**Kick-off: small six-axis robot arm for bench and machine loading**

Our customers build machine-tool cells and small assembly machines, and they want to buy an arm to fit into them. They need a bench-mounted six-axis arm with a tool changer on its flange. Their drawings are already issued, so the mounting and plug-in points below are fixed.

**Targets**
- Volume: 1,000 a year.
- Reach: 700 mm nominal, to the wrist centre.
- Payload: 5 kg at the flange, changer and gripper included, centred up to 100 mm out and 30 mm off axis.
- Joint speeds, base to flange: 180, 180, 225, 400, 330 and 480°/s.
- Waist travel: at least 280°.
- Repeatability: ±0.05 mm.
- Mass: 50 kg at most, so that two fitters can place it.
- The upper arm must pass a 350 mm machine door.
- No joint may sink when power is cut. Tables are level.
- Beside machine tools: coolant mist and splashes, IP54.
- The outer arm's wiring wears first. It must be replaceable without pulling out the base's wiring.

**Fixed interfaces**
- Steel table with M10 threads on 208 × 152 mm.
- Tool flange to ISO 9409-1-31.5-4-M5.
- The existing control cabinet: 200 V servo supply, and two cables with size 10B heavy-duty plugs.
- Shop air at 5 bar. The gripper needs two switched air lines, 24 V and a few signals at the wrist.

The arm also needs something simple to stand on in the crate and in the store. It won't run on it.

**Cost:** 8,000 US dollars factory cost, without the cabinet.

**Our means:** we mill, turn, fold, weld, paint and assemble in house. Within a day's drive there are moulders, forges, extruders, stampers, foundries of every usual kind, printing bureaus, gear cutters and the drive and bearing distributors.

---

## What hangs on each joint

I take estimated masses of 4.7 kg for the upper arm, 7.7 for the elbow, 4.4 for the forearm and 2.4 for the wrist. The arm is stretched level, with 5 kg at 100 mm from the flange.

- J2: (4.7 × 0.125 + 7.7 × 0.27 + 4.4 × 0.43 + 2.4 × 0.55 + 5 × 0.73) × 9.81 = 93 N m.
- J3, with each lever 0.25 m shorter: 40 N m.
- J4 and J5: 5 × 9.81 × 0.182 plus 0.5 for the wrist = 9.4 N m.
- J6: 5 × 9.81 × 0.03 = 1.5 N m.
- J1 carries no weight as torque, but about 135 N m of tilt.

The links are 150 mm forward to J2, 250 to J3, then 75 up and 290 along to the wrist. Reach is 150 + 250 + √(75² + 290²) = 699.5 mm.

## Backlash picks the gearing

The load sits about 0.88 m from J1. A planetary gearbox with 3 arcminutes of play would let it move 0.77 mm, against ±0.05 allowed. Every joint therefore gets a strain wave reducer, whose crossed roller bearing also carries the next link.

## Where six motors can go

| Joint | Chosen | Alternative | Why it loses |
|---|---|---|---|
| J1 | Hollow reducer, motor beside it on a belt | Motor in line below | It fills the centre, so the harness must loop round the column through 320° |
| J2 | Motor in line, inside a 125 mm drum | Motor outside the arm | The J3 drive keeps the arm's sides as far apart, so 300 mm + 126 mm of motor = 426, over the 350 mm door |
| J2 | same | Hollow reducer and belt | 55 + 74 + 30 = 159 mm across, too big for the drum |
| J5 | Motor in the forearm, belt over 130 mm | Motor in line at the wrist | 95 mm of motor stands out beside the wrist |
| J6 | Motor in the wrist, in line | Motor in the forearm, bevel gears | Their shaft must enter along J5's axis, where one side holds J5's reducer and the other the wires |

J3 follows J2. J4 follows J1, because the wrist's wires must pass through it.

## Torque and speed, joint by joint

Motor torque is power over 314 rad/s (3,000 rpm). I count 75% of it at the joint.

| Joint | Load, N m | Motor | Ratio | Motor gives, N m | Rated, N m | Motor at top speed |
|---|---|---|---|---|---|---|
| J1 | – | 400 W | 1.5 × 81 | 116 | 82 | 3,650 rpm |
| J2 | 93 | 400 W | 120 | 115 | 110 | 3,600 |
| J3 | 40 | 200 W | 100 | 48 | 48 | 3,750 |
| J4 | 9.4 | 100 W | 1.56 × 50 | 14.8 after 0.1 of input drag | 14 | 5,190 |
| J5 | 9.4 | 100 W | 80 | 19 | 17 | 4,400 |
| J6 | 1.5 | 50 W | 50 | 6.0 | 5.4 | 4,000 |

The motors run to 6,000 rpm. Top speeds lie above 3,000 rpm, so they are for short moves.

J2's peak of 217 N m passes through eight M8 screws on a 42 mm circle: 217 / (8 × 0.021) = 1,290 N each. At a friction of 0.15 that needs 8.6 kN of clamping, about half of what an M8 gives.

## One side for torque, one for cables

In-line motors leave no bore for wires at J2 and J3, so the upper arm has two sides. The drive side is an open cast box with 6 mm walls and crossed ribs. The other is a 10 mm plate that turns on ball bearings on hollow shafts. The harness runs through these shafts and up the plate under a cover.

J5 has the same support. One shaft and one 50 × 65 × 7 bearing serve all three places. The outer rings at J3 and J5 float 0.5 mm either way, so the two sides don't fight over length.

## Wires that twist

The harness is clamped on both sides of each joint that it crosses, at mid-travel. I hold the twist under 500° a metre:

- J1: 160° / 0.432 m = 370
- J2: 92.5° / 0.256 m = 361
- J3: 141.5° / 0.310 m = 456
- J4: 190° / 0.430 m = 442
- J5: 120° / 0.241 m = 498, but 502 if clamped 2 mm short

Acetal tubes keep the wires off the fast hollow shafts at J1 and J4. A valve in the wrist needs only one air hose through the arm.

## Stops and brakes

J2 to J5 have spring brakes. J2 holds 1.5 × 120 = 180 N m, J3 1.5 × 100 = 150, J4 0.32 × 1.56 × 50 = 25 and J5 0.32 × 80 = 26 N m, before friction, against loads of 93, 40, 9.4 and 9.4. J1, J2, J3 and J5 meet urethane-sleeved pins 2° past their ranges. J4 and J6 rely on the controller.

## Materials and processes at 1,000 a year

Milling the pedestal from solid starts with 24.5 × 18.4 × 26.2 cm of aluminium, 32 kg, most of it chips. If a permanent mould costs 20,000 dollars, it adds about 7 dollars an arm over three years. The cost aim therefore settles on castings.

| Pieces | Material | Process | What it asks of the shape |
|---|---|---|---|
| Pedestal, shoulder, upper arm, forearm, cheek, wrist body | A356 | Gravity die cast, milled | Draft, stock on joint faces, cored rooms |
| Elbow housing and cover | A356 | Sand cast, milled | The J3 boss stands 40° off the draw; a core forms it without a die slide |
| Cable arm | 6061 | Laser cut, milled | Both bearing seats bored in one clamping |
| Drum end, adapters, carriers, pulleys | 6061 | Turned, pulley teeth cut | Round, with drilled circles |
| Tool flange, wrist ring, hollow shafts | C45 | Turned, blackened | – |
| Arm, forearm and wrist covers | ABS | Injection moulded | 2.5 mm walls; one forearm cover fits both sides |
| Flat covers, brackets, motor plates | Sheet steel | Laser cut | Threads in 3 to 5 mm sheet; in 2 mm only for one earth screw |
| Gaskets | Nitrile, foam or solid | Die cut | Foam where metal limits the squeeze |
| Cable tubes | Acetal | Injection moulded | Tapered bore |
| Storage block | Acacia | Sawn, drilled | Bolts to the foot's own holes |

Motors, reducers, bearings, belts, seals, connectors, valve and tool changer are bought. Some motor shafts and reducer cases are made to order.

## Assembly and getting back in

The J1 reducer goes into the pedestal from above, its belt and motor from below. The J2, J3 and J6 drives are built on the bench and slide in whole. The elbow splits along a diagonal seam, which opens the J4 drive. The outer harness parts from the inner one at two plugs and an air union behind a hatch in the elbow.

The arm cover slides over the edge of its plate with a gap of up to 0.6 mm, through which mist would reach the hollow shafts. A 3 mm bead of neutral silicone is therefore laid along that edge first: its 7 mm² fill the gap's 0.6 × 10 = 6. Whoever opens the cover peels the bead off and lays a new one.

## Against the brief

| Target | Verdict |
|---|---|
| Reach 700 mm nominal | Met, 699.5 |
| Payload 5 kg | Holding torque met at J2 to J6; bearing life in fast moves to be tested |
| Joint speeds | Met, 5,190 rpm at most of the motors' 6,000 |
| Waist 280° | Met, 320° |
| ±0.05 mm | To be tested |
| 50 kg | Met by estimate, 42.5 kg with block and changer |
| 350 mm door | Met, 300 mm over screw heads |
| No sinking | Met at J1, which carries no weight on a level table, and at J2 to J5, missed at J6. It has no brake, and an off-axis load may turn it, which is untested. It must get a motor with one, 0.32 × 50 = 16 N m against 1.5. That motor is 26 mm longer and would end 54 mm behind J5's axis, through the valve plate at 48, so a new place for the plate and the wires tied to it has to be worked out |
| IP54 | To be tested. The bottom cover has no gasket yet and needs one, less than 0.8 mm thick so that the screw heads stay clear of the table |
| Outer wiring replaceable | Met |
| Stand for crate and store | Missed, the arm can tip on its block |
| Table, flange, cabinet, signals | Table and flange met: M10 holes on 208 × 152 mm, four M5 on 31.5 mm. Signals met: 24 V, three inputs, one output. The cabinet's plugs match in size, 10B; whether their contacts suit the arm's 42-way inserts must be asked of the buyer |
| Two switched air lines | Met for one double-acting gripper: the valve feeds one line or the other, never both. Missed for the changer, as none is left for its lock |
| 8,000 dollars | Not costed; a priced parts list must come before release. Castings, the shared shaft and bearing, and the repeated cover serve it |

Weak spots, open where I name a change or a check:

- An emergency stop tilts J1's bearing with an estimated 300 N m. It bears 258 in service and over 1,000 at rest, so frequent stops shorten its life. How many it survives has to be worked out, or the stop made gentler until it stays within 258.
- The changer's lock has no air line of its own. It needs a hose outside the arm; whether that can follow J1 through 320°, J4 through 380° and J6 through 720° must be checked. The lock is shut by a spring and only opened by air, as otherwise a failed hose would drop the tool.
- J5's free cable length is right only within about 2 mm, so it must be made 2 mm longer to keep the twist under 500° a metre.
- The J1 motor comes out from below, so the arm must leave its table.
- Soundness of the pedestal and elbow castings depends on where the chills sit. The first ones should be X-rayed.
- The arm can tip on its storage block. Stretched level without load, its weight lies (4.7 × 0.275 + 7.7 × 0.42 + 4.4 × 0.58 + 2.4 × 0.7) / 42.5 = 0.21 m ahead of J1, and the block's front edge only 0.09 m. The block must be screwed to the middle of a pallet at least 0.8 m wide, which takes more floor but puts the edge 0.09 + (0.8 − 0.3) / 2 = 0.34 m ahead. The lowered arm would strike anything that wide, so the screws and a folded pose for storage have to be worked out.

The model that follows has neither J6's brake, nor the changer's hose, nor the pallet, nor the bottom cover's gasket, nor J5's longer cable yet. The brake and the pallet guard people, without the hose the arm can't change tools by itself, and without the gasket mist can get in from below, so these four hold up its release.

design.py (build123d, millimetres) builds the pieces and their assembly, and ends with product, the parts list, where each made piece names the folder of its shop programs. Its other words: bodies: what moves as one, the first standing still; joins: how the copies of a body hold; joints: a tree, each at 0 in the pose drawn; stops: copies that meet at the end of a range; loops: pins that close a linkage; couples: gears, screws, belts and cables; order: each copy with the way it comes from, and how far; show: about six seconds of the product at work; stands: false if it is held, hung or bolted down; mounted: what a wall, door or bench holds; yearly: how many are made in a year; spec: the ratings, loads, sizes and flows of such a product; drives: what moves each axis; tools: tool points with their payload; harnesses: wires and cables with their ends, holds and runs, cut to length. Part 1 of 4:

FILE: design.py
"""Six-axis bench robot, 700 mm reach, on a timber block, with a tool changer on its flange.

Each link is drawn in a frame of its own: x across, -y forward, z up.
"""
import functools
import math
from collections import namedtuple

from build123d import *


# ---- Axes and pose
J2_HEIGHT, J2_AHEAD, UPPER_ARM, J4_OFFSET, FOREARM, FLANGE_REACH = 350, 150, 250, 75, 290, 80
J1_ANGLE, J2_ANGLE, J3_ANGLE, J4_ANGLE, J5_ANGLE = 95, -8.5, 9, 4, -35
J1_RANGE, J2_RANGE, J3_RANGE, J5_RANGE = (-160, 160), (-33, 152), (-213, 70), (-120, 120)

# ---- Shop sizes
DRAFT, LEAD_IN, FIT, GASKET, SHEET, SHELL = 1, 0.5, 0.02, 1, 2, 2.5
PITCH = {3: 0.5, 4: 0.7, 5: 0.8, 6: 1, 8: 1.25, 10: 1.5, 12: 1.75}
FOAM, RUBBER = 1.5, 1.2  # self-adhesive gaskets, drawn free: foam where metal stops the squeeze, solid rubber under the steel covers
LIMITER_D, LIMITER_FLANGE, LAND_D = 4.5, 0.5, 9  # brass bushes in the ABS covers and lands on the elbow's seam take the screws' pull
CLEARANCE = {3: 3.4, 4: 4.5, 5: 5.5, 6: 6.6, 8: 9, 10: 11}
CAP_HEAD = {3: 5.5, 4: 7, 5: 8.5, 6: 10, 8: 13, 10: 16}
COUNTERBORE = {3: 6, 4: 8, 5: 10, 6: 11, 8: 14, 10: 20}
HEX_KEY = {3: 2.5, 4: 3, 5: 4, 6: 5, 8: 6, 10: 8, 12: 6}

# ---- Timber block and pedestal: the pedestal's nose is at -x, its connectors at +x
BLOCK_L, BLOCK_W, BLOCK_H, BLOCK_AT, NUT_H = 300, 250, 42, (58, -15), 8.4
FOOT_NOSE, REAR, FOOT_W, FOOT_H, FOOT_RELIEF, FOOT_PAD = -90, 155, 184, 16, 5, 51
COLUMN_R, COLUMN_REAR_HALF, COLUMN_H, COLUMN_WALL, KNEE, SLOPE = 86, 65, 262, 11, 160, 25

# ---- Shoulder, from the foot
SHOULDER_R, SHOULDER_BOTTOM, NECK_BOTTOM, SHOULDER_TOP, SHOULDER_WALL = 80, 264, 289, 420, 9
NECK_HALF, SHOULDER_EAR, SHOULDER_BROW, SKIRT_D, SKIRT_BOTTOM = 81, 18, -90, 125, 253
DRUM_R, DRUM_LEFT, DRUM_RIGHT, DRUM_WALL = 62.5, -96, 88, 6

# ---- Upper arm, from J2
ARM_R2, ARM_R3, ARM_IN, ARM_OUT2, ARM_OUT3, ARM_EDGE = 62.5, 51, -97.5, -156, -144, 13
CABLE_ARM_IN, CABLE_ARM_T, ARM_COVER_DEPTH = 98, 10, 44

# ---- Elbow, from J3
ELBOW_LEFT, ELBOW_RIGHT, ELBOW_FRONT, ELBOW_BACK, ELBOW_BOTTOM, ELBOW_TOP, ELBOW_WALL = -70, 95, -82, 105, -42, 132, 5
SEAM_ANGLE, SEAM_OFFSET, SEAM_HALF, ELBOW_BOSS_END = 40, 26.5, 115, -96

# ---- Forearm, from where J4 passes over J3
FORE_ROOT, FORE_ROOT_HALF, FORE_R, FORE_SIDE, FORK_LEFT, FORK_RIGHT, FORK_ROOT, FORE_WALL = -86, 56, 51, 69, -47, 51, -190, 5
FORE_COVER_DEPTH, FORE_COVER_EDGE, FORE_PARTING = 22, 13, -9

# ---- Wrist, from its centre
WRIST_HALF, WRIST_FACE, WRIST_CHIN, WRIST_BACK, WRIST_NOSE_HALF, WRIST_H, WRIST_WALL = 45.5, -48, -30, 48, 38, 67, 4.5
WRIST_COVER_HALF, WRIST_COVER_DEPTH = 58, 36

# ---- Bought drives, after catalogue sizes. The motors' stepped shafts, the J2 pilot and the J5 and J6 cases are made to order
Motor = namedtuple("Motor", "frame pilot circle bolt journal shaft reach seat key centre_bolt body brake encoder rear_sockets", defaults=(False,))
MOTOR_400 = Motor(60, 50, 70, 5, 17, 14, 30, 14, 5, 5, 62, 0, 24)
MOTOR_400B = MOTOR_400._replace(brake=40)
MOTOR_200B = MOTOR_400B._replace(body=46)
MOTOR_100 = Motor(40, 30, 46, 4, 10, 8, 25, 12, 3, 3, 47, 0, 22)
MOTOR_100B = MOTOR_100._replace(brake=26)
MOTOR_100R = MOTOR_100B._replace(rear_sockets=True)
MOTOR_50 = MOTOR_100._replace(body=35)
MOTOR_FLANGE, SPIGOT, HUB_PROUD, SOCKET_APART = 6, 3, 1, 13
Cup = namedtuple("Cup", "case flange body length pilot circle bolts bolt output out_circle out_bolts out_bolt gear")
CUP_25 = Cup(107, 10, 86, 46, 56, 96, 8, 5, 58, 42, 8, 8, 63)
CUP_20 = Cup(93, 10, 72, 38, 56, 82, 8, 5, 45, 32, 8, 6, 51)
CUP_17 = Cup(79, 7, 63, 28, 48, 71, 8, 4, 38, 27, 6, 5, 43)
CUP_14 = Cup(66, 7, 48, 27, 35, 59, 16, 3, 38, 30, 6, 3, 33)
Hollow = namedtuple("Hollow", "case flange body length pilot circle body_circle bolts bolt gear journal shaft bore shaft_from shaft_to")
HOLLOW_25 = Hollow(110, 18, 85, 40, 80, 102, 77, 12, 4, 63, 40, 38, 29, -15.5, 35)
HOLLOW_20 = Hollow(90, 17, 70, 37, 64, 84, 62, 12, 3, 51, 30, 30, 21, 0, 47.5)
HOLLOW_PILOT, HOLLOW_THREADS, TUBE_COLLAR = 5, 16, 2.5
THIN_BEARING, J5_INPUT_BEARING, J5_PILOT_BEARING = (6, 7), (10, 19, 5), (8, 16, 5)  # each belt-driven input shaft runs in two ball bearings of its unit (6808 at J1, 6806 at J4)

# ---- Drives in line: the adapter's thickness and shaft seal, and the face it sits on
Inline = namedtuple("Inline", "motor cup thick seal seal_wide")
J2_DRIVE, J3_DRIVE, J6_DRIVE = Inline(MOTOR_400B, CUP_25, 14, 28, 6), Inline(MOTOR_200B, CUP_20, 14, 28, 6), Inline(MOTOR_50, CUP_14, 12, 18, 4)
J1_SEAT, J2_SEAT, J3_SEAT, J4_SEAT, J5_SEAT, J6_SEAT = 220, -77, -72, -41, -57, -29
J1_CARRIER_FLANGE, SHOULDER_FLOOR, J4_SPIGOT, J1_SEAL, J4_SEAL = 8, 280, 52, (SKIRT_D, 140, 7), (HOLLOW_20.case, 100, 6)
J2_OUTPUT, J3_OUTPUT = J2_SEAT - J2_DRIVE.thick - CUP_25.length, J3_SEAT - J3_DRIVE.thick - CUP_20.length
J5_OUTPUT = J5_SEAT - CUP_17.flange + CUP_17.length

# ---- Belt stages, HTD 5M: teeth, centres, and heights above the carrier's seat
Stage = namedtuple("Stage", "motor small large centres belt_at plate_at plate slack")
J1_STAGE, J4_STAGE, J5_STAGE = Stage(MOTOR_400, 24, 36, 74.4, 31, 54, 5, 8), Stage(MOTOR_100B, 18, 28, 41.7, 12, 31, 5, 4), Stage(MOTOR_100R, 20, 20, 130, 15, 0, 4, 4)
BELT_PITCH, BELT_WIDE, BELT_BACK, BELT_CORD, PULLEY_FLANGE = 5, 9, 1.7, 0.57, 1.6
GROOVE_DEEP, GROOVE_ROOT, GROOVE_FLARE, GROOVE_TIP = 2.2, 1.65, 7, 0.48  # the HTD 5M groove
CARRIER_BORE, CARRIER_CIRCLE = 69, 79

# ---- Support bearings 6810 on hollow shafts, at J2, J3 and J5
BEARING_BORE, BEARING_D, BEARING_WIDE, BEARING_AT, SHAFT_BORE, SHAFT_FLANGE, SHAFT_FLANGE_T, SHAFT_CIRCLE = 50, 65, 7, 9, 42, 72, 4, 62
RETAINER_D, RETAINER_CIRCLE, ARM_SHAFT_SEAT, WRIST_SHAFT_SEAT, DRUM_SPIGOT, DRUM_CIRCLE = 80, 73, 92, 44, 100, 113
RETAINER_BORE = 62.5  # clears the lugs of a DIN 471 50x2 ring, and stays within the 6810's largest abutment of 63
FLOAT, LINER_WALL = 0.5, 1.5  # J2's bearing locates the cable arm; the outer rings at J3 and J5 slide this far either way
ELBOW_SHAFT_SEAT, CHEEK_FLOOR = ARM_SHAFT_SEAT - FLOAT, WRIST_SHAFT_SEAT + BEARING_AT + BEARING_WIDE + FLOAT

# ---- End stops: hardened pins in urethane sleeves, met just past the controller's ranges. A sleeve is renewed after a hit at speed.
OVERRUN, J1_STOP_R, J2_STOP_R, J3_STOP_R = 2, 100, 75, 70
STOP_PIN_D, STOP_PIN_L, STOP_PIN_IN, STOP_SLEEVE_D, STOP_SLEEVE_L, STOP_RIB, LUG_OVER = 12, 40, 25, 20, 13, 14, 6
J5_STOP_R, J5_PIN_D, J5_PIN_L, J5_PIN_IN, J5_SLEEVE_D, J5_LUG_HALF = 44.5, 6, 12, 7, 11, 9

# ---- Wrist ring, tool flange (ISO 9409-1-31.5-4-M5) and tool
RING_D, RING_H, FLANGE_D, FLANGE_H, FLANGE_RECESS, FLANGE_CIRCLE = 69, 21, 40, 12, 20, 31.5
ADAPTER_H, ADAPTER_FOOT, ADAPTER_HEAD, ADAPTER_NECK, CHANGER_D, CHANGER_H, CHANGER_SCREWS = 39, 7, 30, 22, 48, 20, 33
RING_SEAMS, RING_SEAM_W, MARK_W = (8, 14), 0.6, 1
RING_RELIEF, TOOL_SPIGOT, DOWEL_PROUD = 0.5, 5.5, 3  # the ring bears on the reducer alone; each spigot enters before its dowel

# ---- Upper arm ribs, caps, connectors, clips and brackets
RIB_PITCH, RIB_FIRST, RIB_ROOT, ARM_WALL, CAP_D, CAP_CIRCLE = 58, 72, 6, 6, 70, 62
CONNECTOR_APART, CONNECTOR_HEIGHT, CONNECTOR_PLATE_T, CONNECTOR_FLANGE = 52, 77, 4, 4
AIR_INLET, BOARD_AT, BOARD_L, BOARD_W, BOARD_T, BOARD_STANDOFF = (-30, 25), (0, 65), 76, 50, 1.6, 8
TOOL_SOCKET, SOCKET_PLATE_T = (15, -51), 3
CLIP_REACH, CLIP_WALL, BRACKET_T, BAR_AT, BAR_HEIGHT, BAR_HALF, BAR_WIDE = 13, 1.5, 4, 45, 28, 54, 14


# ==== Planes that look out of a link's six sides, and patterns on them
def right(x, y=0, z=0):
    return Plane((x, y, z), x_dir=(0, 1, 0), z_dir=(1, 0, 0))


def left(x, y=0, z=0):
    return Plane((x, y, z), x_dir=(0, -1, 0), z_dir=(-1, 0, 0))


def front(y, x=0, z=0):
    return Plane((x, y, z), x_dir=(1, 0, 0), z_dir=(0, -1, 0))


def back(y, x=0, z=0):
    return Plane((x, y, z), x_dir=(-1, 0, 0), z_dir=(0, 1, 0))


def top(z, x=0, y=0):
    return Plane((x, y, z), x_dir=(1, 0, 0), z_dir=(0, 0, 1))


def under(z, x=0, y=0):
    return Plane((x, y, z), x_dir=(1, 0, 0), z_dir=(0, 0, -1))


def polar(r, angle):
    return r * math.cos(math.radians(angle)), r * math.sin(math.radians(angle))


def circle_of(count, diameter):
    """Evenly spaced points that straddle the axes."""
    return [polar(diameter / 2, (k + 0.5) * 360 / count) for k in range(count)]


def grid(us, vs):
    return [(u, v) for u in us for v in vs]


def lean(height, angle=DRAFT):
    return height * math.tan(math.radians(angle))


# ==== Sketches
def oblong(u0, u1, v0, v1, r=0):
    with BuildSketch() as sketch:
        with Locations(((u0 + u1) / 2, (v0 + v1) / 2)):
            Rectangle(abs(u1 - u0), abs(v1 - v0))
        if r:
            fillet(sketch.vertices(), r)
    return sketch.sketch


def disc(d, *points):
    with BuildSketch() as sketch:
        with Locations(*(points or [(0, 0)])):
            Circle(d / 2)
    return sketch.sketch


def outline(*corners):
    """A polygon; a corner with a third number is rounded to that radius."""
    points = [c[:2] for c in corners]
    clockwise = sum(a[0] * b[1] - b[0] * a[1] for a, b in zip(points, points[1:] + points[:1])) < 0
    with BuildSketch() as sketch:
        Polygon(*(points[::-1] if clockwise else points), align=None)
        for u, v, r in (c for c in corners if len(c) == 3):
            fillet(sketch.vertices().sort_by_distance((u, v, 0))[0], r)
    return sketch.sketch


def nose(r, length, half, at=0, corner=0):
    """A round end about u = at, whose tangents run to a square end, length further along u."""
    u, v = polar(r, math.degrees(math.atan2(half, length) + math.acos(r / math.hypot(length, half))))
    with BuildSketch() as sketch:
        with BuildLine():
            ThreePointArc((at + u, v), (at - r, 0), (at + u, -v))
            Polyline((at + u, -v), (at + length, -half), (at + length, half), (at + u, v))
        make_face()
        if corner:
            fillet(sketch.vertices().group_by(Axis.X)[-1], corner)
    return sketch.sketch


def oval(r0, r1, length):
    """Two round ends, length apart along v, and their tangents."""
    angle = math.degrees(math.asin((r0 - r1) / length))
    (u0, v0), (u1, v1) = polar(r0, angle), polar(r1, angle)
    with BuildSketch() as sketch:
        with BuildLine():
            ThreePointArc((-u0, v0), (0, -r0), (u0, v0))
            Line((u0, v0), (u1, length + v1))
            ThreePointArc((u1, length + v1), (0, length + r1), (-u1, length + v1))
            Line((-u1, length + v1), (-u0, v0))
        make_face()
    return sketch.sketch


# ==== Features
def pad(plane, sketch, height, mode=Mode.ADD):
    """Extrudes a sketch from a plane, outward if height is positive."""
    return extrude(plane * sketch, abs(height), dir=plane.z_dir * math.copysign(1, height), mode=mode)


def cut(plane, sketch, depth):
    return pad(plane, sketch, -depth, Mode.SUBTRACT)


def drafted(plane, sketch, height, edge=0, angle=DRAFT):
    """A solid that narrows from the plane by the draft, with its far edge rounded."""
    way = plane.z_dir * math.copysign(1, height)
    with BuildPart() as part:
        pad(plane, sketch, height)
        draft([f for f in part.faces() if abs(f.normal_at().dot(way)) < 0.5], Plane(plane.origin, z_dir=way), angle)
        if edge:
            fillet(part.faces().sort_by(Axis(plane.origin, way))[-1].edges(), edge)
    return part.part


def turned(profile, mode=Mode.ADD):
    """Revolves (radius, z) corners about z."""
    return revolve(Plane.XZ * outline(*profile), Axis.Z, mode=mode)


def ring(bore, outside, z0, z1, mode=Mode.ADD):
    return turned([(bore / 2, z0), (outside / 2, z0), (outside / 2, z1), (bore / 2, z1)], mode)


Holes = namedtuple("Holes", "plane points d depth tap thread bore sunk cone ream", defaults=(0, 0, 0, 0, 0, False))
Seat = namedtuple("Seat", "plane d depth lead", defaults=(LEAD_IN,))


def tapped(plane, points, size, length, through=False):
    depth = length if through else length + 3 * PITCH[size]
    return Holes(plane, points, size - PITCH[size], depth, size, length)


def cleared(plane, points, size, depth, sunk=0):
    return Holes(plane, points, CLEARANCE[size], depth, bore=COUNTERBORE[size] if sunk else 0, sunk=sunk)


def countersunk(plane, points, size, depth):
    return Holes(plane, points, CLEARANCE[size], depth, cone=2.24 * size)


def reamed(plane, points, d, depth):
    return Holes(plane, points, d, depth, ream=True)


def grease_port(plane, depth):
    return tapped(plane, [(0, 0)], 4, 6)._replace(depth=depth)


def stop_holes(plane, points):
    return reamed(plane, points, STOP_PIN_D - FIT, STOP_PIN_IN)


def machine(features):
    """Cuts holes, and round seats with their lead-in, down from their planes."""
    for f in features:
        if isinstance(f, Seat):
            r, points = f.d / 2, [(0, 0)]
            side = [(r + f.lead, 0), (r, -f.lead), (r, -f.depth)] if f.lead else [(r, 0), (r, -f.depth)]
        else:
            r, points = (f.tap or f.d) / 2, f.points
            side = [(f.cone / 2, 0), (r, r - f.cone / 2)] if f.cone else [(f.bore / 2, 0), (f.bore / 2, -f.sunk), (r, -f.sunk)] if f.bore else [(r, 0)]
            side += [(r, -f.thread), (f.d / 2, -f.thread), (f.d / 2, -f.depth)] if 0 < f.thread < f.depth else [(r, -f.depth)]
        tool = Solid.revolve((Plane.XZ * outline((0, 0), *side, (0, -f.depth))).face(), 360, Axis.Z)
        add([f.plane.location * Pos(u, v) * tool for u, v in points], mode=Mode.SUBTRACT)


def plate(sketch, thickness, features=()):
    with BuildPart() as part:
        pad(Plane.XY, sketch, thickness)
        machine(features)
    return part.part


def lathe_part(profile, features=()):
    with BuildPart() as part:
        turned(profile)
        machine(features)
    return part.part


def pierced(sketch, *openings):
    with BuildSketch() as result:
        add(sketch)
        for opening in openings:
            add(opening, mode=Mode.SUBTRACT)
    return result.sketch


def gasket(thickness, plan, *openings):
    """It ends a little inside the edge of its cover."""
    with BuildSketch() as sketch:
        add(plan)
        offset(amount=-0.2, kind=Kind.INTERSECTION)
    return plate(pierced(sketch.sketch, *openings), thickness)


def hexagon(across):
    return outline(*(polar(across / math.sqrt(3), 60 * k) for k in range(6)))


# ==== The skin. With stock, a body is the casting before its faces are milled.
SLOPE_FACE = Plane((REAR, 0, KNEE), x_dir=(0, 1, 0), z_dir=(math.cos(math.radians(SLOPE)), 0, math.sin(math.radians(SLOPE))))
SEAM = Plane((*polar(SEAM_OFFSET, SEAM_ANGLE), 0), x_dir=(*polar(1, SEAM_ANGLE + 90), 0), z_dir=(*polar(1, SEAM_ANGLE), 0))
J2_HITS = [polar(J2_STOP_R, 90 + limit + side * OVERRUN) for limit, side in zip(J2_RANGE, (-1, 1))]


def column_plan(inset=0, past=10):
    narrowing = (COLUMN_R - COLUMN_REAR_HALF) / REAR
    return nose(COLUMN_R - inset, REAR + past, COLUMN_REAR_HALF - inset - past * narrowing)


@functools.cache
def pedestal_body(stock=0):
    with BuildPart() as part:
        add(drafted(top(FOOT_H), oblong(FOOT_NOSE, REAR + 20, -FOOT_W / 2, FOOT_W / 2, 3), -FOOT_H - stock))
        add(drafted(top(FOOT_H), column_plan(), COLUMN_H - FOOT_H, edge=3))
        fillet(part.faces().filter_by(Plane.XY).sort_by(Axis.Z)[1].inner_wires()[0].edges(), 3)
        rear = REAR + stock
        rake = lean(KNEE - FOOT_H) if stock else 0
        behind = outline((rear, -10), (rear + rake, FOOT_H), (rear, KNEE), (rear - lean(110, SLOPE), KNEE + 110), (200, KNEE + 110), (200, -10))
        cut(front(-FOOT_W), behind, 2 * FOOT_W)
    return part.part


def drum_body(stock):
    x0, x1, r = DRUM_LEFT - stock, DRUM_RIGHT + stock, DRUM_R + 1
    crown = lean(r) if stock else 0
    with BuildPart() as part:
        pad(right(x0 - crown, -J2_AHEAD, J2_HEIGHT), disc(2 * DRUM_R), x1 - x0 + 2 * crown)
        if stock:
            pad(front(0, z=J2_HEIGHT), outline((x0, -r), (x1, -r), (x1 + crown, 0), (x1, r), (x0, r), (x0 - crown, 0)), 2 * J2_AHEAD, Mode.INTERSECT)
    return part.part


@functools.cache
def shoulder_body(stock=0):
    parting = top(J2_HEIGHT)
    neck = oblong(-NECK_HALF, NECK_HALF + 3.8, -J2_AHEAD, SHOULDER_EAR, 4)
    with BuildPart() as part:
        add(drafted(parting, neck, SHOULDER_TOP - J2_HEIGHT, edge=3))
        brow = outline((SHOULDER_BROW + 7, SHOULDER_TOP + 1), (-J2_AHEAD - 3, J2_HEIGHT + DRUM_R - 0.6), (-J2_AHEAD - 3, SHOULDER_TOP + 1))
        cut(right(100), brow, 200)
        add(drafted(parting, neck, NECK_BOTTOM - J2_HEIGHT, edge=3))
        add(drafted(parting, Rot(Z=-90) * disc(2 * SHOULDER_R), SHOULDER_TOP - J2_HEIGHT, edge=14))
        add(drafted(parting, Rot(Z=-90) * disc(2 * SHOULDER_R), SHOULDER_BOTTOM - stock - J2_HEIGHT))
        for (y, z), thick in zip(J2_HITS, (20, 36)):
            face = y - J2_AHEAD + STOP_SLEEVE_D / 2 - lean(abs(z))
            for height in (z + math.copysign(LUG_OVER, z), -math.copysign(12, z)):
                add(drafted(parting, oblong(DRUM_LEFT + 0.5, -68, face, face + thick, 2.5), height, edge=1))
        if stock:
            add(drafted(top(SHOULDER_BOTTOM), disc(SKIRT_D + 2 * stock), SKIRT_BOTTOM - stock - SHOULDER_BOTTOM))
        else:
            pad(top(SKIRT_BOTTOM), disc(SKIRT_D), SHOULDER_BOTTOM - SKIRT_BOTTOM)  # land for the J1 seal
            chamfer(part.edges().sort_by(Axis.Z)[0], 1)
            cut(right(NECK_HALF + 5), oblong(-J2_AHEAD - 5, 30, NECK_BOTTOM - 1, SHOULDER_TOP + 1), 5)
        add(drum_body(stock))
    return part.part


@functools.cache
def upper_arm_body(wall=0, stock=0):
    grow, thick, thin = lean(stock, 3) - wall, ARM_OUT2 + wall, ARM_OUT3 + wall
    with BuildPart() as part:
        add(drafted(left(ARM_IN + stock), oval(ARM_R2 + grow, ARM_R3 + grow, UPPER_ARM), 75, angle=3))
        cut(front(-80), outline((thick, -80), (thick, 66, 300), (thin, 190, 300), (thin, 320), (-180, 320), (-180, -80)), 160)
        outer = [f for f in part.faces() if f.normal_at().X < -0.9]
        fillet([e for f in outer for e in f.edges() if sum(e in g.edges() for g in outer) == 1], ARM_EDGE - wall)
    return part.part


@functools.cache
def arm_cover_body(wall=0):
    return drafted(Plane.XY, oval(ARM_R2 - wall, ARM_R3 - wall, UPPER_ARM), ARM_COVER_DEPTH - wall, ARM_EDGE - wall, 1.5)


@functools.cache
def elbow_body(side, wall=0, stock=0):
    """The housing (side -1) or the cover (side 1), drawn from their diagonal seam; with wall, the room inside."""
    start = SEAM.offset((GASKET if side > 0 else 0) - side * stock)
    reach = 20 if side > 0 else -wall
    plan = oblong(ELBOW_LEFT + wall, ELBOW_RIGHT - wall, ELBOW_FRONT + wall, ELBOW_BACK - wall)
    if side < 0:
        plan = oblong(ELBOW_LEFT + wall, 150, ELBOW_FRONT + wall, 150)
    with BuildPart() as part:
        add(drafted(start, oblong(-SEAM_HALF - reach, SEAM_HALF + reach, ELBOW_BOTTOM + wall, ELBOW_TOP - wall), side * 150))
        pad(top(-100), plan, 300, Mode.INTERSECT)
        fillet([e for e in part.edges() if abs(start.to_local_coords(e.center()).Z) > 0.1], 8 if side > 0 and not wall else 3.5)
    return part.part


def forearm_side(inset=0, corner=3, stock=0):
    return nose(FORE_R - inset, FOREARM + FORE_ROOT - max(inset, 0) + stock, FORE_ROOT_HALF - inset, -FOREARM, corner)


@functools.cache
def forearm_body(stock=0):
    parting, swell = right(FORE_PARTING), lean(FORK_RIGHT - FORE_PARTING)
    with BuildPart() as part:
        add(drafted(parting, forearm_side(-swell, 0, 4), FORK_RIGHT + stock - FORE_PARTING))
        add(drafted(parting, forearm_side(-swell, 0, 4), -FORE_SIDE - stock - FORE_PARTING))
        add(drafted(top(FORE_ROOT_HALF - 2), oblong(-18, 18, FORE_ROOT - 12, FORE_ROOT + 2.5, 2), 7, 1, 5))  # pad for the J4 zero mark
        add(drafted(front(-FOREARM - FORE_R + 5), oblong(-58, FORK_LEFT + 5, -17, 17, 2), 7, 1, 5))  # pad for the J5 zero mark
        cut(top(80), outline((FORK_LEFT, -360), (FORK_LEFT, FORK_ROOT, 14), (80, FORK_ROOT), (80, -360)), 160)
        if not stock:
            pad(back(FORE_ROOT), oblong(-90, 90, -90, 90), 10, Mode.SUBTRACT)
    return part.part


@functools.cache
def forearm_cover_body(wall=0):
    with BuildPart() as part:
        add(drafted(Plane.XY, forearm_side(wall, 0, 30), FORE_COVER_DEPTH - wall, FORE_COVER_EDGE - wall, 1.5))
        root, high = FORE_ROOT - wall, FORE_COVER_DEPTH
        cut(front(-80), outline((root, 0), (root - lean(high, 2), high), (0, high), (0, 0)), 160)
        fillet(part.faces().sort_by(Axis.X)[-1].edges().sort_by(Axis.Z)[1:], 4 - wall)
    return part.part


@functools.cache
def wrist_body(stock=0):
    face, chin, rear, half = WRIST_FACE - stock, WRIST_CHIN - 2, WRIST_BACK + stock, WRIST_HALF + lean(stock)
    side = outline((face, -WRIST_NOSE_HALF), (face, WRIST_NOSE_HALF), (-31, WRIST_NOSE_HALF + 0.5, 3), (-7, 62, 45), (rear, WRIST_H + 1),
                   (rear, -WRIST_H - 1), (chin, -64), (chin, -WRIST_NOSE_HALF - 0.5))
    with BuildPart() as part:
        pad(right(-50), side, 100)
        pad(top(-80), outline((-half, rear), (half, rear), (half - lean(110), rear - 110), (lean(110) - half, rear - 110)), 160, Mode.INTERSECT)
        flanks = [f for f in part.faces() if abs(f.normal_at().X) > 0.9]
        fillet([e for f in flanks for e in f.edges() if abs(e.tangent_at(0.5).Y) > 0.1], 2.5)
        cut(right(50), outline((-16, 55), (24, 60), (26, 64.5), (rear + 1, 65.5), (rear + 1, 75), (-16, 75)), 85)  # scoop beside the top rib
        cut(right(32), outline((-36, -63), (24, -64.2), (25, -66), (rear + 1, -66.6), (rear + 1, -75), (-36, -75)), 64)  # scoop between the lower ribs
        for z0, z1 in ((62, 66.1), (-67.3, -63)):  # bead along the middle of both pads
            add(drafted(front(rear), oblong(-1, 1, z0, z1), rear - 27))
        add(drafted(front(rear), oblong(WRIST_HALF - 3, FORK_RIGHT - 1 + lean(stock), -J5_LUG_HALF - lean(stock), J5_LUG_HALF + lean(stock), 1), 10 + stock))  # lug for the J5 stops
        if not stock:
            pad(front(WRIST_CHIN), oblong(-60, 60, -80, -WRIST_NOSE_HALF - 0.6), 3, Mode.SUBTRACT)
    return part.part


@functools.cache
def wrist_cover_body(wall=0):
    half, high, wide = WRIST_COVER_HALF - wall, WRIST_COVER_DEPTH - wall, WRIST_HALF - 1 - wall
    with BuildPart() as part:
        pad(right(-50), outline((-half, 0), (half, 0), (half - 10, high - 10, 14 - wall), (20, high, 50 - wall), (-20, high, 50 - wall), (10 - half, high - 10, 14 - wall)), 100)
        pad(front(80), outline((-wide, 0), (wide, 0), (wide - lean(40, 2), 40), (lean(40, 2) - wide, 40)), 160, Mode.INTERSECT)
        flanks = [f for f in part.faces() if abs(f.normal_at().X) > 0.9]
        fillet([e for f in flanks for e in f.edges() if e.center().Z > 0.1], 5 - wall)
    return part.part


# ==== Timber block and pedestal
FOOT_BOLTS = grid((FOOT_NOSE + 19, REAR - 18), (-76, 76))
BOTTOM_SCREWS = [(-75.5, 0), *grid([0], (-75.5, 75.5)), *grid([125], (-58, 58))]
PANEL_SCREWS = grid((-53, 53), (25, 128, 150))
BATTERY_SCREWS = grid((-51.5, 51.5), (8, 102))
PANEL, PANEL_WINDOW = oblong(-58, 58, 19, 157, 4), oblong(-47, 47, 29, 140, 5)
BATTERY_PANEL, BATTERY_WINDOW = oblong(-57, 57, 2, 108, 6), oblong(-45, 45, 14, 95, 6)
BOLT_FLAT = 64
BOLT_NOTCHES = [(REAR - 33, REAR + 15, FOOT_H - 1, 78), (FOOT_NOSE - 15, FOOT_NOSE + 33, FOOT_H - 1, 38)]
NOTCH_R, WELL_D, WELL_HOLE = 5.5, 135, 93
BLOCK_HOLES = Holes(under(0), FOOT_BOLTS, CLEARANCE[10], BLOCK_H, bore=30, sunk=19)
PEDESTAL = dict(
    bolts=cleared(under(0), FOOT_BOLTS, 10, FOOT_H),
    bottom=tapped(under(FOOT_RELIEF), BOTTOM_SCREWS, 4, 8),
    panel=tapped(right(REAR), PANEL_SCREWS, 4, 6.5),
    battery=tapped(SLOPE_FACE, BATTERY_SCREWS, 4, 6.5),
    seal=Seat(top(COLUMN_H), J1_SEAL[1], J1_SEAL[2] + 0.5),
    reducer=Seat(top(J1_SEAT + 6), HOLLOW_25.case, 6),
    case=tapped(top(J1_SEAT), circle_of(HOLLOW_25.bolts, HOLLOW_25.circle), HOLLOW_25.bolt, 11, True),
    bar=tapped(under(BAR_HEIGHT, BAR_AT), grid([0], (-BAR_HALF, BAR_HALF)), 4, 9)._replace(bore=18, sunk=1),
    earth=tapped(right(REAR), [(-47, 10)], 4, 8),  # for an earth lead outside
    stop=tapped(top(COLUMN_H - 1, x=96), grid([0], (-10, 10)), 8, 13, True),
    plug=tapped(front(-COLUMN_R, z=KNEE + 3), [(0, 0)], 12, 15, True)._replace(bore=19, sunk=5),
)
STOP_PLAN, STOP_H = oblong(-11, 11, -21, 21, 2), 25
STOP_SEAT = oblong(-16, 25, -23, 23, 5)
STOP_HOLES = cleared(top(STOP_H), PEDESTAL["stop"].points, 8, STOP_H, 9)


def foot_plan(inset, corner):
    return nose(COLUMN_R - inset, REAR - inset, COLUMN_REAR_HALF - 0.87 * inset, corner=corner)


BOTTOM_SEAT = foot_plan(4, 11)


@functools.cache
def pedestal_room():
    """The column's hollow, the well for the J1 reducer, and the windows"""
    rear, ceiling = REAR - COLUMN_WALL, COLUMN_H - 14
    with BuildPart() as part:
        add(drafted(top(FOOT_H + 3), column_plan(COLUMN_WALL), ceiling - FOOT_H - 3))
        cut(front(-FOOT_W), outline((rear, 0), (rear, KNEE - 2), (rear - lean(110, SLOPE), KNEE + 108), (200, KNEE + 108), (200, 0)), 2 * FOOT_W)
        fillet(part.edges(), 4)
        for way in (-1, 1):
            cut(top(85), oblong(REAR - 40, REAR, way * (BOLT_FLAT - 7), way * 80), 85)
        cut(front(-COLUMN_R, z=KNEE + 3), disc(28), 15)
        cut(top(COLUMN_H), disc(2 * COLUMN_R - 18), COLUMN_H - J1_SEAT + 11)
        turned([(0, J1_SEAT - 12), (WELL_HOLE / 2, J1_SEAT - 12), (WELL_HOLE / 2, J1_SEAT + 6), (WELL_D / 2, J1_SEAT + 6, 3), (WELL_D / 2, COLUMN_H + 5), (0, COLUMN_H + 5)])
        pad(top(-6), foot_plan(16, 8), FOOT_H + 12)
        for turn in (-90, 90):
            cut(PEDESTAL["bar"].plane, Rot(Z=turn) * nose(BAR_WIDE / 2, 22, BAR_WIDE / 2, BAR_HALF), 14)
        pad(right(rear - 6), PANEL_WINDOW, 24)
        pad(SLOPE_FACE.offset(-14), BATTERY_WINDOW, 22)
    return part.part


def make_pedestal():
    with BuildPart() as part:
        add(pedestal_body())
        add(pedestal_room(), mode=Mode.SUBTRACT)
        cut(under(0), oblong(FOOT_NOSE + FOOT_PAD, REAR - FOOT_PAD, -FOOT_W, FOOT_W), FOOT_RELIEF)
        cut(under(0), BOTTOM_SEAT, FOOT_RELIEF)
        for notch in BOLT_NOTCHES:
            pad(front(-BOLT_FLAT), oblong(*notch, NOTCH_R), 30, Mode.SUBTRACT)
            cut(front(BOLT_FLAT), oblong(*notch, NOTCH_R), 30)
        pad(PEDESTAL["stop"].plane, STOP_SEAT, 2, Mode.SUBTRACT)
        machine(PEDESTAL.values())
    return part.part


def make_timber_block():
    x, y = BLOCK_AT
    return plate(oblong(x - BLOCK_L / 2, x + BLOCK_L / 2, y - BLOCK_W / 2, y + BLOCK_W / 2), BLOCK_H, [BLOCK_HOLES])


def make_stop_block():
    return plate(STOP_PLAN, STOP_H, [STOP_HOLES])


BAR_CLIP, BAR_EARTHS = (tapped(top(BRACKET_T), grid([0], places), 4, BRACKET_T, True) for places in ([CLIP_REACH], (36, -38, -22)))


def make_earth_bar():  # it also anchors the harness under J1
    return plate(pierced(Pos(0, -BAR_HALF) * oval(BAR_WIDE / 2, BAR_WIDE / 2, 2 * BAR_HALF), disc(CLEARANCE[4], *PEDESTAL["bar"].points)), BRACKET_T, [BAR_CLIP, BAR_EARTHS])


def make_bottom_cover():
    return plate(pierced(foot_plan(5, 10), disc(CLEARANCE[4], *BOTTOM_SCREWS)), SHEET)


# Cut-outs and screws for size 10B bulkhead housings
CONNECTORS = grid((-CONNECTOR_APART / 2, CONNECTOR_APART / 2), [CONNECTOR_HEIGHT])
HOUSING_SCREWS = grid((-16, 16), (-41.5, 41.5))
CONNECTOR_HOLES = tapped(top(CONNECTOR_PLATE_T), [(u + a, v + b) for u, v in CONNECTORS for a, b in HOUSING_SCREWS], 4, CONNECTOR_PLATE_T, True)
BOARD_SCREWS = grid((4 - BOARD_L / 2, BOARD_L / 2 - 4), (4 - BOARD_W / 2, BOARD_W / 2 - 4))
STANDOFF_D = 4.2
STANDOFF_HOLES = Holes(top(SHEET), [(u + BOARD_AT[0], v + BOARD_AT[1]) for u, v in BOARD_SCREWS], STANDOFF_D, SHEET)


def make_connector_plate():
    windows = [oblong(u - 17.5, u + 17.5, v - 33, v + 33, 2) for u, v in CONNECTORS]
    return plate(pierced(PANEL, disc(CLEARANCE[4], *PANEL_SCREWS), *windows), CONNECTOR_PLATE_T, [CONNECTOR_HOLES])


def make_connector_gasket():
    return gasket(RUBBER, PANEL, PANEL_WINDOW, disc(CLEARANCE[4], *PANEL_SCREWS))


def make_battery_cover():
    return plate(pierced(BATTERY_PANEL, disc(CLEARANCE[4], *BATTERY_SCREWS), disc(12.5, AIR_INLET)), SHEET, [STANDOFF_HOLES])


def make_battery_gasket():
    return gasket(RUBBER, BATTERY_PANEL, BATTERY_WINDOW, disc(CLEARANCE[4], *BATTERY_SCREWS))


# ==== Shoulder
TOP_SCREWS = [*grid((-55, 0, 55), [-75]), *grid((-55, 55), [0]), (0, 55)]
SIDE_SCREWS = grid((-42.5, 42.5), (-54, 0, 54))
SIDE_PANEL, SIDE_WINDOW = oblong(-48.5, 48.5, -60, 60, 5), oblong(-35.5, 35.5, -48, 48, 8)
J1_OUTPUT = J1_SEAT + J1_CARRIER_FLANGE + HOLLOW_25.length
TOP_SEAT = SHOULDER_TOP - 1.5
SHOULDER_CUTS = dict(
    pilot=Seat(under(SKIRT_BOTTOM), HOLLOW_25.body, J1_OUTPUT - SKIRT_BOTTOM),
    cable=Seat(under(J1_OUTPUT), 60, SHOULDER_FLOOR - J1_OUTPUT + 3, 0),
    output=cleared(under(J1_OUTPUT), circle_of(HOLLOW_THREADS, HOLLOW_25.body_circle), HOLLOW_25.bolt, SHOULDER_FLOOR - J1_OUTPUT),
    reducer=Seat(left(DRUM_LEFT, -J2_AHEAD, J2_HEIGHT), CUP_25.case, J2_SEAT - DRUM_LEFT),
    case=tapped(left(J2_SEAT, -J2_AHEAD, J2_HEIGHT), circle_of(CUP_25.bolts, CUP_25.circle), CUP_25.bolt, 12, True),
    spigot=Seat(right(DRUM_RIGHT, -J2_AHEAD, J2_HEIGHT), DRUM_SPIGOT, 13),
    end=tapped(right(DRUM_RIGHT, -J2_AHEAD, J2_HEIGHT), circle_of(8, DRUM_CIRCLE), 3, 7.5),
    top=tapped(top(TOP_SEAT), TOP_SCREWS, 3, 6),
    ears=tapped(top(SHOULDER_TOP), grid((-68, 68), (-78, 8)), 6, 10),  # for lifting eyes
    stop=stop_holes(under(NECK_BOTTOM, y=-J1_STOP_R), [(0, 0)]),  # its sleeve meets the middle of either end of the stop block
    side=tapped(right(NECK_HALF, -34.5, 354), SIDE_SCREWS, 3, 6),
)


def hatch(r):
    """The top opening and its cover: round behind J1, square in front."""
    return Rot(Z=-90) * nose(r, r + 20, r, corner=7)


@functools.cache
def shoulder_room(stock=0):
    """The hollow over J1, the neck and the drum, with their openings"""
    inner, half, floor, ceiling = SHOULDER_R - SHOULDER_WALL, NECK_HALF - SHOULDER_WALL, SHOULDER_FLOOR - 3, SHOULDER_TOP - 8
    neck = outline((-J2_AHEAD, NECK_BOTTOM + 7), (SHOULDER_EAR - 7, NECK_BOTTOM + 7), (SHOULDER_EAR - 7, ceiling), (SHOULDER_BROW, ceiling), (-J2_AHEAD, ceiling - 7))
    with BuildPart() as part:
        pad(right(-half), neck, 2 * half)
        fillet(part.edges().filter_by(Axis.X, reverse=True), 4)
        turned([(0, SKIRT_BOTTOM - 6), (40, SKIRT_BOTTOM - 6), (40, J1_OUTPUT - 2.5), (27.5, J1_OUTPUT - 2.5), (27.5, SHOULDER_FLOOR + stock), (46, SHOULDER_FLOOR + stock),
                (46, floor), (inner, floor, 4), (inner, ceiling, 8), (0, ceiling)])
        cut(SHOULDER_CUTS["case"].plane, disc(2 * DRUM_R - DRUM_WALL), 12)
        drum = outline((DRUM_LEFT - 8, 0), (DRUM_LEFT - 8, 51), (J2_SEAT - 2.5, 51), (J2_SEAT - 2.5, 42.5), (J2_SEAT + 12, 42.5), (J2_SEAT + 12, DRUM_R - DRUM_WALL, 4),
                       (DRUM_RIGHT - 12, DRUM_R - DRUM_WALL, 4), (DRUM_RIGHT - 12, 47.5), (DRUM_RIGHT + 8, 47.5), (DRUM_RIGHT + 8, 0))
        revolve(top(J2_HEIGHT, y=-J2_AHEAD) * drum, Axis((0, -J2_AHEAD, J2_HEIGHT), (1, 0, 0)))
        cut(top(SHOULDER_TOP), disc(16, *SHOULDER_CUTS["ears"].points), 19)
        cut(top(TOP_SEAT), disc(9, *TOP_SCREWS), 10)
        cut(SHOULDER_CUTS["stop"].plane, disc(30), STOP_PIN_IN + 6)
        pad(top(ceiling - 3), hatch(49), 16)
        pad(SHOULDER_CUTS["side"].plane.offset(-SHOULDER_WALL - 3), SIDE_WINDOW, 22)
    return part.part


def make_shoulder():
    with BuildPart() as part:
        add(shoulder_body())
        add(shoulder_room(), mode=Mode.SUBTRACT)
        pad(top(TOP_SEAT), hatch(61), 2, Mode.SUBTRACT)
        machine(SHOULDER_CUTS.values())
    return part.part


def make_top_cover():
    return plate(pierced(hatch(60), disc(CLEARANCE[3], *TOP_SCREWS)), SHEET)


def make_top_gasket():
    return gasket(RUBBER, hatch(60), hatch(49), disc(CLEARANCE[3], *TOP_SCREWS))


def make_side_cover():
    return plate(pierced(SIDE_PANEL, disc(CLEARANCE[3], *SIDE_SCREWS)), SHEET)


def make_side_gasket():
    return gasket(RUBBER, SIDE_PANEL, SIDE_WINDOW, disc(CLEARANCE[3], *SIDE_SCREWS))


# ==== Support bearings
DRUM_END_T, DRUM_END_RIM = 9, ARM_SHAFT_SEAT - DRUM_RIGHT
DRUM_END_PROFILE = [(BEARING_BORE / 2, -DRUM_END_T + 1), (BEARING_BORE / 2 + 1, -DRUM_END_T), (DRUM_SPIGOT / 2 - LEAD_IN, -DRUM_END_T), ((DRUM_SPIGOT - FIT) / 2, LEAD_IN - DRUM_END_T),
                    ((DRUM_SPIGOT - FIT) / 2, -DRUM_END_RIM), (DRUM_R - 1, -DRUM_END_RIM), (DRUM_R, 1 - DRUM_END_RIM), (DRUM_R, -LEAD_IN), (DRUM_R - LEAD_IN, 0),
                    (BEARING_BORE / 2 + LEAD_IN, 0), (BEARING_BORE / 2, -LEAD_IN)]
SHAFT_SCREWS, RETAINER_SCREWS = circle_of(4, SHAFT_CIRCLE), circle_of(4, RETAINER_CIRCLE)
DRUM_END = dict(rim=countersunk(top(0), SHOULDER_CUTS["end"].points, 3, DRUM_END_RIM), shaft=tapped(top(0), SHAFT_SCREWS, 3, DRUM_END_T, True))
CIRCLIP_AT, CIRCLIP_D, CIRCLIP_T, SHAFT_END = BEARING_AT + BEARING_WIDE, 47, 2, 21  # groove to DIN 471
SHAFT_PROFILE = [(SHAFT_BORE / 2, -2), (SHAFT_BORE / 2 + 2, -4), (BEARING_BORE / 2 - LEAD_IN, -4), ((BEARING_BORE - FIT) / 2, -3.5), ((BEARING_BORE - FIT) / 2, 0), (SHAFT_FLANGE / 2, 0),
                 (SHAFT_FLANGE / 2, SHAFT_FLANGE_T), (26.5, SHAFT_FLANGE_T), (26.5, BEARING_AT), ((BEARING_BORE + FIT) / 2, BEARING_AT), ((BEARING_BORE + FIT) / 2, SHAFT_END - LEAD_IN),
                 (BEARING_BORE / 2 - LEAD_IN, SHAFT_END), (SHAFT_BORE / 2 + 2, SHAFT_END), (SHAFT_BORE / 2, SHAFT_END - 2)]
SHAFT_HOLES = countersunk(top(SHAFT_FLANGE_T), SHAFT_SCREWS, 3, SHAFT_FLANGE_T)
CIRCLIP_GROOVE = CIRCLIP_T + 0.15


def bearing_seat(plane, thickness, floats):
    return dict(bearing=Seat(plane, BEARING_D + FIT * floats, BEARING_WIDE + 2 * FLOAT * floats), lip=Seat(plane, BEARING_D - 4, thickness, 0),
                retainer=tapped(plane, RETAINER_SCREWS, 3, thickness, True))


def make_drum_end():
    return lathe_part(DRUM_END_PROFILE, DRUM_END.values())


def make_hollow_shaft():
    with BuildPart() as part:
        turned(SHAFT_PROFILE)
        ring(CIRCLIP_D, BEARING_D, CIRCLIP_AT, CIRCLIP_AT + CIRCLIP_GROOVE, Mode.SUBTRACT)
        machine([SHAFT_HOLES])
    return part.part


def make_retainer():
    return plate(pierced(disc(RETAINER_D), disc(RETAINER_BORE), disc(CLEARANCE[3], *RETAINER_SCREWS)), SHEET)


# ==== Upper arm
def arm_hub(cup, output, outer, height):
    """Room for a reducer and its screw heads, the pilot for its output, and the bolt circle under a cap."""
    heads = output + cup.length - cup.flange - cup.bolt - 1.5
    return dict(
        heads=Seat(right(ARM_IN, z=height), cup.circle + 13 if height == 0 else cup.case, ARM_IN - heads, 0),
        body=Seat(right(heads, z=height), cup.body + 3, heads - output - 2, 0),
        pilot=Seat(right(output + 2, z=height), cup.output, 2),
        cap=Seat(left(outer, z=height), CAP_D + 0.6, SHEET, 0),
        bolts=cleared(left(outer + SHEET, z=height), circle_of(cup.out_bolts, cup.out_circle), cup.out_bolt, output - outer - SHEET, cup.out_bolt + 1),
        screws=tapped(left(outer + SHEET, z=height), circle_of(4, CAP_CIRCLE), 3, 7.5),
        grease=grease_port(left(outer + SHEET, z=height), output - outer - SHEET),
    )


J2_HUB, J3_HUB = arm_hub(CUP_25, J2_OUTPUT, ARM_OUT2, 0), arm_hub(CUP_20, J3_OUTPUT, ARM_OUT3, UPPER_ARM)
ARM_STOPS = stop_holes(right(ARM_IN), grid([0], (J2_STOP_R, UPPER_ARM - J3_STOP_R)))


@functools.cache
def upper_arm_room(stock=0):
    """The pockets between the crossed ribs."""
    root = right(ARM_OUT2)
    with BuildPart() as part:
        add(upper_arm_body(ARM_WALL, stock + 1))
        for radius, height in ((ARM_R2 - 1, 0), (ARM_R3 + 1, UPPER_ARM), *((14, v) for _, v in ARM_STOPS.points)):
            add(drafted(root, disc(2 * radius, (0, height)), 66), mode=Mode.SUBTRACT)
        add(drafted(root, oblong(-12, 12, 0, J2_STOP_R), 66), mode=Mode.SUBTRACT)  # web from the hub to the stop's boss
        for point in grid((-52, 52), [67]):  # ejector pads on the rim
            add(drafted(root, disc(9, point), 66), mode=Mode.SUBTRACT)
        for k, angle in grid(range(3), (-45, 45)):
            add(drafted(root, Pos(0, RIB_FIRST + k * RIB_PITCH) * Rot(Z=angle) * oblong(-RIB_ROOT / 2, RIB_ROOT / 2, -90 if k else 0, 90 if k < 2 else 25), 66), mode=Mode.SUBTRACT)
        pad(root, oblong(-16, 16, RIB_FIRST + 2 * RIB_PITCH, UPPER_ARM), 66, Mode.SUBTRACT)
        for z0, z1 in ((-70, 40), (UPPER_ARM - 36, UPPER_ARM + 70)):  # blunt ends beside the hubs
            add(drafted(root, oblong(-70, 70, z0, z1), 66), mode=Mode.SUBTRACT)
        crossings = part.edges().filter_by_position(Axis.Z, RIB_FIRST + 12, RIB_FIRST + 2 * RIB_PITCH - 20)
        fillet([e for e in crossings if abs(e.tangent_at(0.5).X) > 0.9 and e.length > 15], 2.5)
    return part.part


def make_upper_arm():
    with BuildPart() as part:
        add(upper_arm_body())
        add(upper_arm_room(), mode=Mode.SUBTRACT)
        machine([*J2_HUB.values(), *J3_HUB.values(), ARM_STOPS])
    return part.part


ARM_COVER_SCREWS = [*grid((-43, 43), [92]), *grid((-38, 38), [184])]
ARM_CLIPS, ARM_EARTH = grid([CLIP_REACH], [70]), (-26, 160)
CABLE_ARM_PLAN = oval(ARM_R2 - SHELL - 0.6, ARM_R3 - SHELL - 0.6, UPPER_ARM)
CABLE_ARM_SEATS = [bearing_seat(top(CABLE_ARM_T, y=v), CABLE_ARM_T, v > 0) for v in (0, UPPER_ARM)]
CABLE_ARM_HOLES = [Holes(under(0), [(u, -v) for u, v in ARM_COVER_SCREWS], CLEARANCE[4], CABLE_ARM_T, bore=9, sunk=3.5), tapped(top(CABLE_ARM_T), ARM_CLIPS, 4, CABLE_ARM_T, True),
                   tapped(top(CABLE_ARM_T), [ARM_EARTH], 4, CABLE_ARM_T, True)]


def make_cable_arm():
    return plate(CABLE_ARM_PLAN, CABLE_ARM_T, [f for seat in CABLE_ARM_SEATS for f in seat.values()] + CABLE_ARM_HOLES)


def make_arm_cover():
    roof = ARM_COVER_DEPTH - SHELL
    with BuildPart() as part:
        add(arm_cover_body())
        add(arm_cover_body(SHELL), mode=Mode.SUBTRACT)
        for point in ARM_COVER_SCREWS:  # bosses for tapping screws
            add(drafted(top(roof + 1), disc(8.6, point), CABLE_ARM_T - roof - 1, angle=0.6))
            add(drafted(top(CABLE_ARM_T), disc(3.4, point), roof - CABLE_ARM_T, angle=0.6), mode=Mode.SUBTRACT)
    return part.part


def make_hub_cap():
    return plate(pierced(disc(CAP_D), disc(CLEARANCE[3], *J2_HUB["screws"].points)), SHEET)

# ==== Elbow
SEAM_SIDE_SCREWS, SEAM_TOP_SCREWS = grid((-103, 103), (-31.5, 40, 112)), grid((-31, 31), [ELBOW_TOP - 6.5])
SEAM_SCREWS, SEAM_DOWELS, SEAM_GRIP = SEAM_SIDE_SCREWS + SEAM_TOP_SCREWS, grid((-103, 103), [5]), 4
DOWEL_L, DOWEL_IN, DOWEL_SLIDE, J4_GREASE_AT = 14, 8, 0.3, 31
MOUNT_BOSS_R, STUD_BOSS_R, TOP_BOSS_H = 7, 5, 16  # bosses under the housing's top, slim enough to freeze with its walls
SEAM_SLOT = Pos(*SEAM_DOWELS[0]) * SlotCenterToCenter(2 * DOWEL_SLIDE, 4 + FIT)  # one dowel locates the cover, and the other clocks it in this slot
ELBOW_CUTS = dict(
    reducer=Seat(left(ELBOW_BOSS_END), CUP_20.case, J3_SEAT - ELBOW_BOSS_END),
    case=tapped(left(J3_SEAT), circle_of(CUP_20.bolts, CUP_20.circle), CUP_20.bolt, 12.5),
    seal=Seat(front(ELBOW_FRONT, z=J4_OFFSET), J4_SEAL[1], J4_SEAL[2] + 0.5),
    heads=Seat(front(ELBOW_FRONT, z=J4_OFFSET), HOLLOW_20.case + 2, 18, 0),
    pilot=Seat(front(ELBOW_FRONT + 18, z=J4_OFFSET), HOLLOW_20.body, FORE_ROOT + HOLLOW_20.length - ELBOW_FRONT - 18),
    spigot=Seat(front(FORE_ROOT + HOLLOW_20.length, z=J4_OFFSET), J4_SPIGOT, 11),
    roll=cleared(front(FORE_ROOT + HOLLOW_20.length, z=J4_OFFSET), circle_of(HOLLOW_THREADS, HOLLOW_20.body_circle), HOLLOW_20.bolt, 8),
    seam=tapped(SEAM, SEAM_SCREWS, 4, 10.5),
    dowels=reamed(SEAM, SEAM_DOWELS, 4 - FIT, DOWEL_IN),
    grease=grease_port(left(ELBOW_LEFT, FORE_ROOT + J4_GREASE_AT, J4_OFFSET), 1 - ELBOW_LEFT - HOLLOW_20.body / 2),
    mounts=tapped(top(ELBOW_TOP), [(-56, -69), (68, -67), (-52, 68)], 6, 9),
    small=tapped(top(ELBOW_TOP), [(-12, -22), (22, -20), (-52, 48)], 4, 6),
    stud=tapped(top(ELBOW_TOP), [(-57, -50)], 4, 11)._replace(bore=10, sunk=2.5),
    plug=tapped(top(ELBOW_TOP), [(3, -40)], 12, 11, True)._replace(bore=19, sunk=3),
)
SEAM_FACE = Plane(SEAM.offset(GASKET).origin, x_dir=-SEAM.x_dir, z_dir=-SEAM.z_dir)
SEAM_LANDS = SEAM_FACE.offset(GASKET)
# The hatch opens on the J4 motor, its plate's screws, the clips and the plugs
ELBOW_HATCH, HATCH_SCREWS = back(ELBOW_BACK - GASKET - SHEET, 29, 43.5), [*grid((-50, 0, 50), (-67, 67)), *grid((-50, 50), [0])]
HATCH_SEAT, HATCH_PANEL, HATCH_WINDOW = oblong(-56, 56, -74, 74, 6), oblong(-55, 55, -73, 73, 5), oblong(-43, 43, -61, 61, 8)
ELBOW_POSTS, POST_CLIP, POST_EARTH, POST_T = [back(52, 14), back(80, -6)], -11, 6, 10  # for the clips of J3 and J4
ELBOW_COVER_CUTS = dict(
    screws=cleared(SEAM_LANDS, SEAM_SCREWS, 4, GASKET + SEAM_GRIP + 1),
    spots=Holes(SEAM.offset(GASKET + SEAM_GRIP + 1), SEAM_SCREWS, CLEARANCE[4], 2, bore=COUNTERBORE[4], sunk=1),
    dowels=reamed(SEAM_LANDS, SEAM_DOWELS[1:], 4 + FIT, DOWEL_L - DOWEL_IN + 0.5),
    flange=Seat(right(ELBOW_RIGHT), SHAFT_FLANGE + 1, ELBOW_RIGHT - ELBOW_SHAFT_SEAT, 0),
    spigot=Seat(right(ELBOW_SHAFT_SEAT), BEARING_BORE, 9),
    shaft=tapped(right(ELBOW_SHAFT_SEAT), SHAFT_SCREWS, 3, 8, True),
    hatch=tapped(ELBOW_HATCH, HATCH_SCREWS, 3, 6),
    clip_in=tapped(ELBOW_POSTS[0], [(0, POST_CLIP)], 4, POST_T, True),
    clip_out=tapped(ELBOW_POSTS[1], [(0, POST_CLIP)], 4, POST_T, True),
    earth=tapped(ELBOW_POSTS[1], [(0, POST_EARTH)], 4, POST_T, True)._replace(bore=15, sunk=1.5),
)


def seam_lugs(r, dowels=False):
    """A round-ended lug from each screw of the seam out to the nearest wall."""
    sides = [(u, v, 0 if u > 0 else 180) for u, v in SEAM_SIDE_SCREWS + (SEAM_DOWELS if dowels else [])]
    return [Pos(u, v) * Rot(Z=angle) * nose(r, 22, r) for u, v, angle in sides + [(u, v, 90) for u, v in SEAM_TOP_SCREWS]]


@functools.cache
def elbow_room(stock=0):
    """The housing's hollow, less its bosses, with the cored openings of J3 and J4"""
    with BuildPart() as part:
        add(elbow_body(-1, ELBOW_WALL, stock + 1))
        j4 = Axis((0, 0, J4_OFFSET), (0, 1, 0))
        boss = outline((0, ELBOW_FRONT), (55, ELBOW_FRONT), (55, -70), (50, -59), (42, -57), (42, J4_SEAT + stock), (0, J4_SEAT + stock))
        revolve(top(J4_OFFSET) * boss, j4, mode=Mode.SUBTRACT)
        cut(top(ELBOW_TOP), oblong(-32, 32, ELBOW_FRONT, -58), 20)
        pad(right(ELBOW_LEFT), disc(2 * ARM_R3 - 4), 12, Mode.SUBTRACT)
        for lug in seam_lugs(6.5, True):
            cut(SEAM.offset(5), lug, 22)
        corner, ahead, behind, stud = ELBOW_CUTS["mounts"].points + ELBOW_CUTS["stud"].points
        cut(top(ELBOW_TOP), disc(2 * MOUNT_BOSS_R, behind), TOP_BOSS_H)
        for point, r, angle in ((corner, MOUNT_BOSS_R, 225), (ahead, MOUNT_BOSS_R, 270), (stud, STUD_BOSS_R, 180)):  # a boss beside a wall runs into it
            cut(top(ELBOW_TOP), Pos(*point) * Rot(Z=angle) * nose(r, 15, r), TOP_BOSS_H)
        cut(top(ELBOW_TOP), disc(26, *ELBOW_CUTS["plug"].points), 11)
        cut(top(ELBOW_TOP), disc(12, *ELBOW_CUTS["small"].points), 11)
        cut(ELBOW_CUTS["grease"].plane, oblong(-6, 26, -6, 6, 5), 32)
        cored = outline((0, ELBOW_FRONT - 5), (43.5, ELBOW_FRONT - 5), (43.5, -66.5), (32.5, -66.5), (32.5, -51.5), (23.5, -51.5), (23.5, -30), (0, -30))
        revolve(top(J4_OFFSET) * cored, j4)
        pad(left(-50), oblong(-32, 32, -32, 32, 6), 30)
        pad(left(J3_SEAT - 2.5), disc(CUP_20.case - 5), 30)
    return part.part


def elbow_blank(stock=0):
    with BuildPart() as part:
        add(elbow_body(-1, 0, stock))
        pad(left(-53), disc(2 * ARM_R3), -53 - ELBOW_BOSS_END + stock)
        for limit, side in zip(J3_RANGE, (-1, 1)):  # ribs for the J3 stop
            rib = oblong(ARM_R3 - 12, J3_STOP_R + LUG_OVER, -side * STOP_SLEEVE_D / 2, -side * (STOP_SLEEVE_D / 2 + STOP_RIB), 3)
            pad(right(ELBOW_BOSS_END + 1), Rot(Z=270 - limit - side * OVERRUN) * rib, ELBOW_LEFT - ELBOW_BOSS_END + 2)
    return part.part


def make_elbow_housing():
    with BuildPart() as part:
        add(elbow_blank())
        add(elbow_room(), mode=Mode.SUBTRACT)
        machine(ELBOW_CUTS.values())
    return part.part


@functools.cache
def elbow_cover_room(stock=0):
    with BuildPart() as part:
        add(elbow_body(1, ELBOW_WALL - 0.5, stock + 1))
        for lug in seam_lugs(11)[-2:]:
            pad(SEAM.offset(-6), lug, 130, Mode.SUBTRACT)
        for lug in seam_lugs(10.5, True)[:-2]:
            pad(SEAM.offset(-6), lug, 40, Mode.SUBTRACT)
        cut(right(ELBOW_RIGHT), disc(SHAFT_FLANGE + 10), ELBOW_RIGHT - ELBOW_SHAFT_SEAT + 8)
        frame = ELBOW_HATCH.offset(-6)
        pad(frame, oblong(-67, 60, -90, 90, 8), 10, Mode.SUBTRACT)
        cut(ELBOW_HATCH, disc(8, *HATCH_SCREWS), 10)
        pad(frame.offset(-1), HATCH_WINDOW, 14)
        for post, height in zip(ELBOW_POSTS, (POST_CLIP, POST_EARTH)):
            cut(post, Pos(0, height) * Rot(Z=-90) * nose(7, 50, 7), POST_T)
    return part.part


def elbow_cover_blank(stock=0):
    with BuildPart() as part:
        add(elbow_body(1, 0, stock))
        for groove in seam_lugs(7):
            add(drafted(SEAM.offset(GASKET + SEAM_GRIP + 107), groove, -106), mode=Mode.SUBTRACT)
    return part.part


def make_elbow_cover():
    with BuildPart() as part:
        add(elbow_cover_blank())
        add(elbow_cover_room(), mode=Mode.SUBTRACT)
        pad(ELBOW_HATCH, HATCH_SEAT, GASKET + SHEET + 1, Mode.SUBTRACT)
        pad(SEAM_FACE, disc(LAND_D, *SEAM_SCREWS, *SEAM_DOWELS), GASKET)
        machine(ELBOW_COVER_CUTS.values())
        cut(SEAM_LANDS, SEAM_SLOT, ELBOW_COVER_CUTS["dowels"].depth)
    return part.part
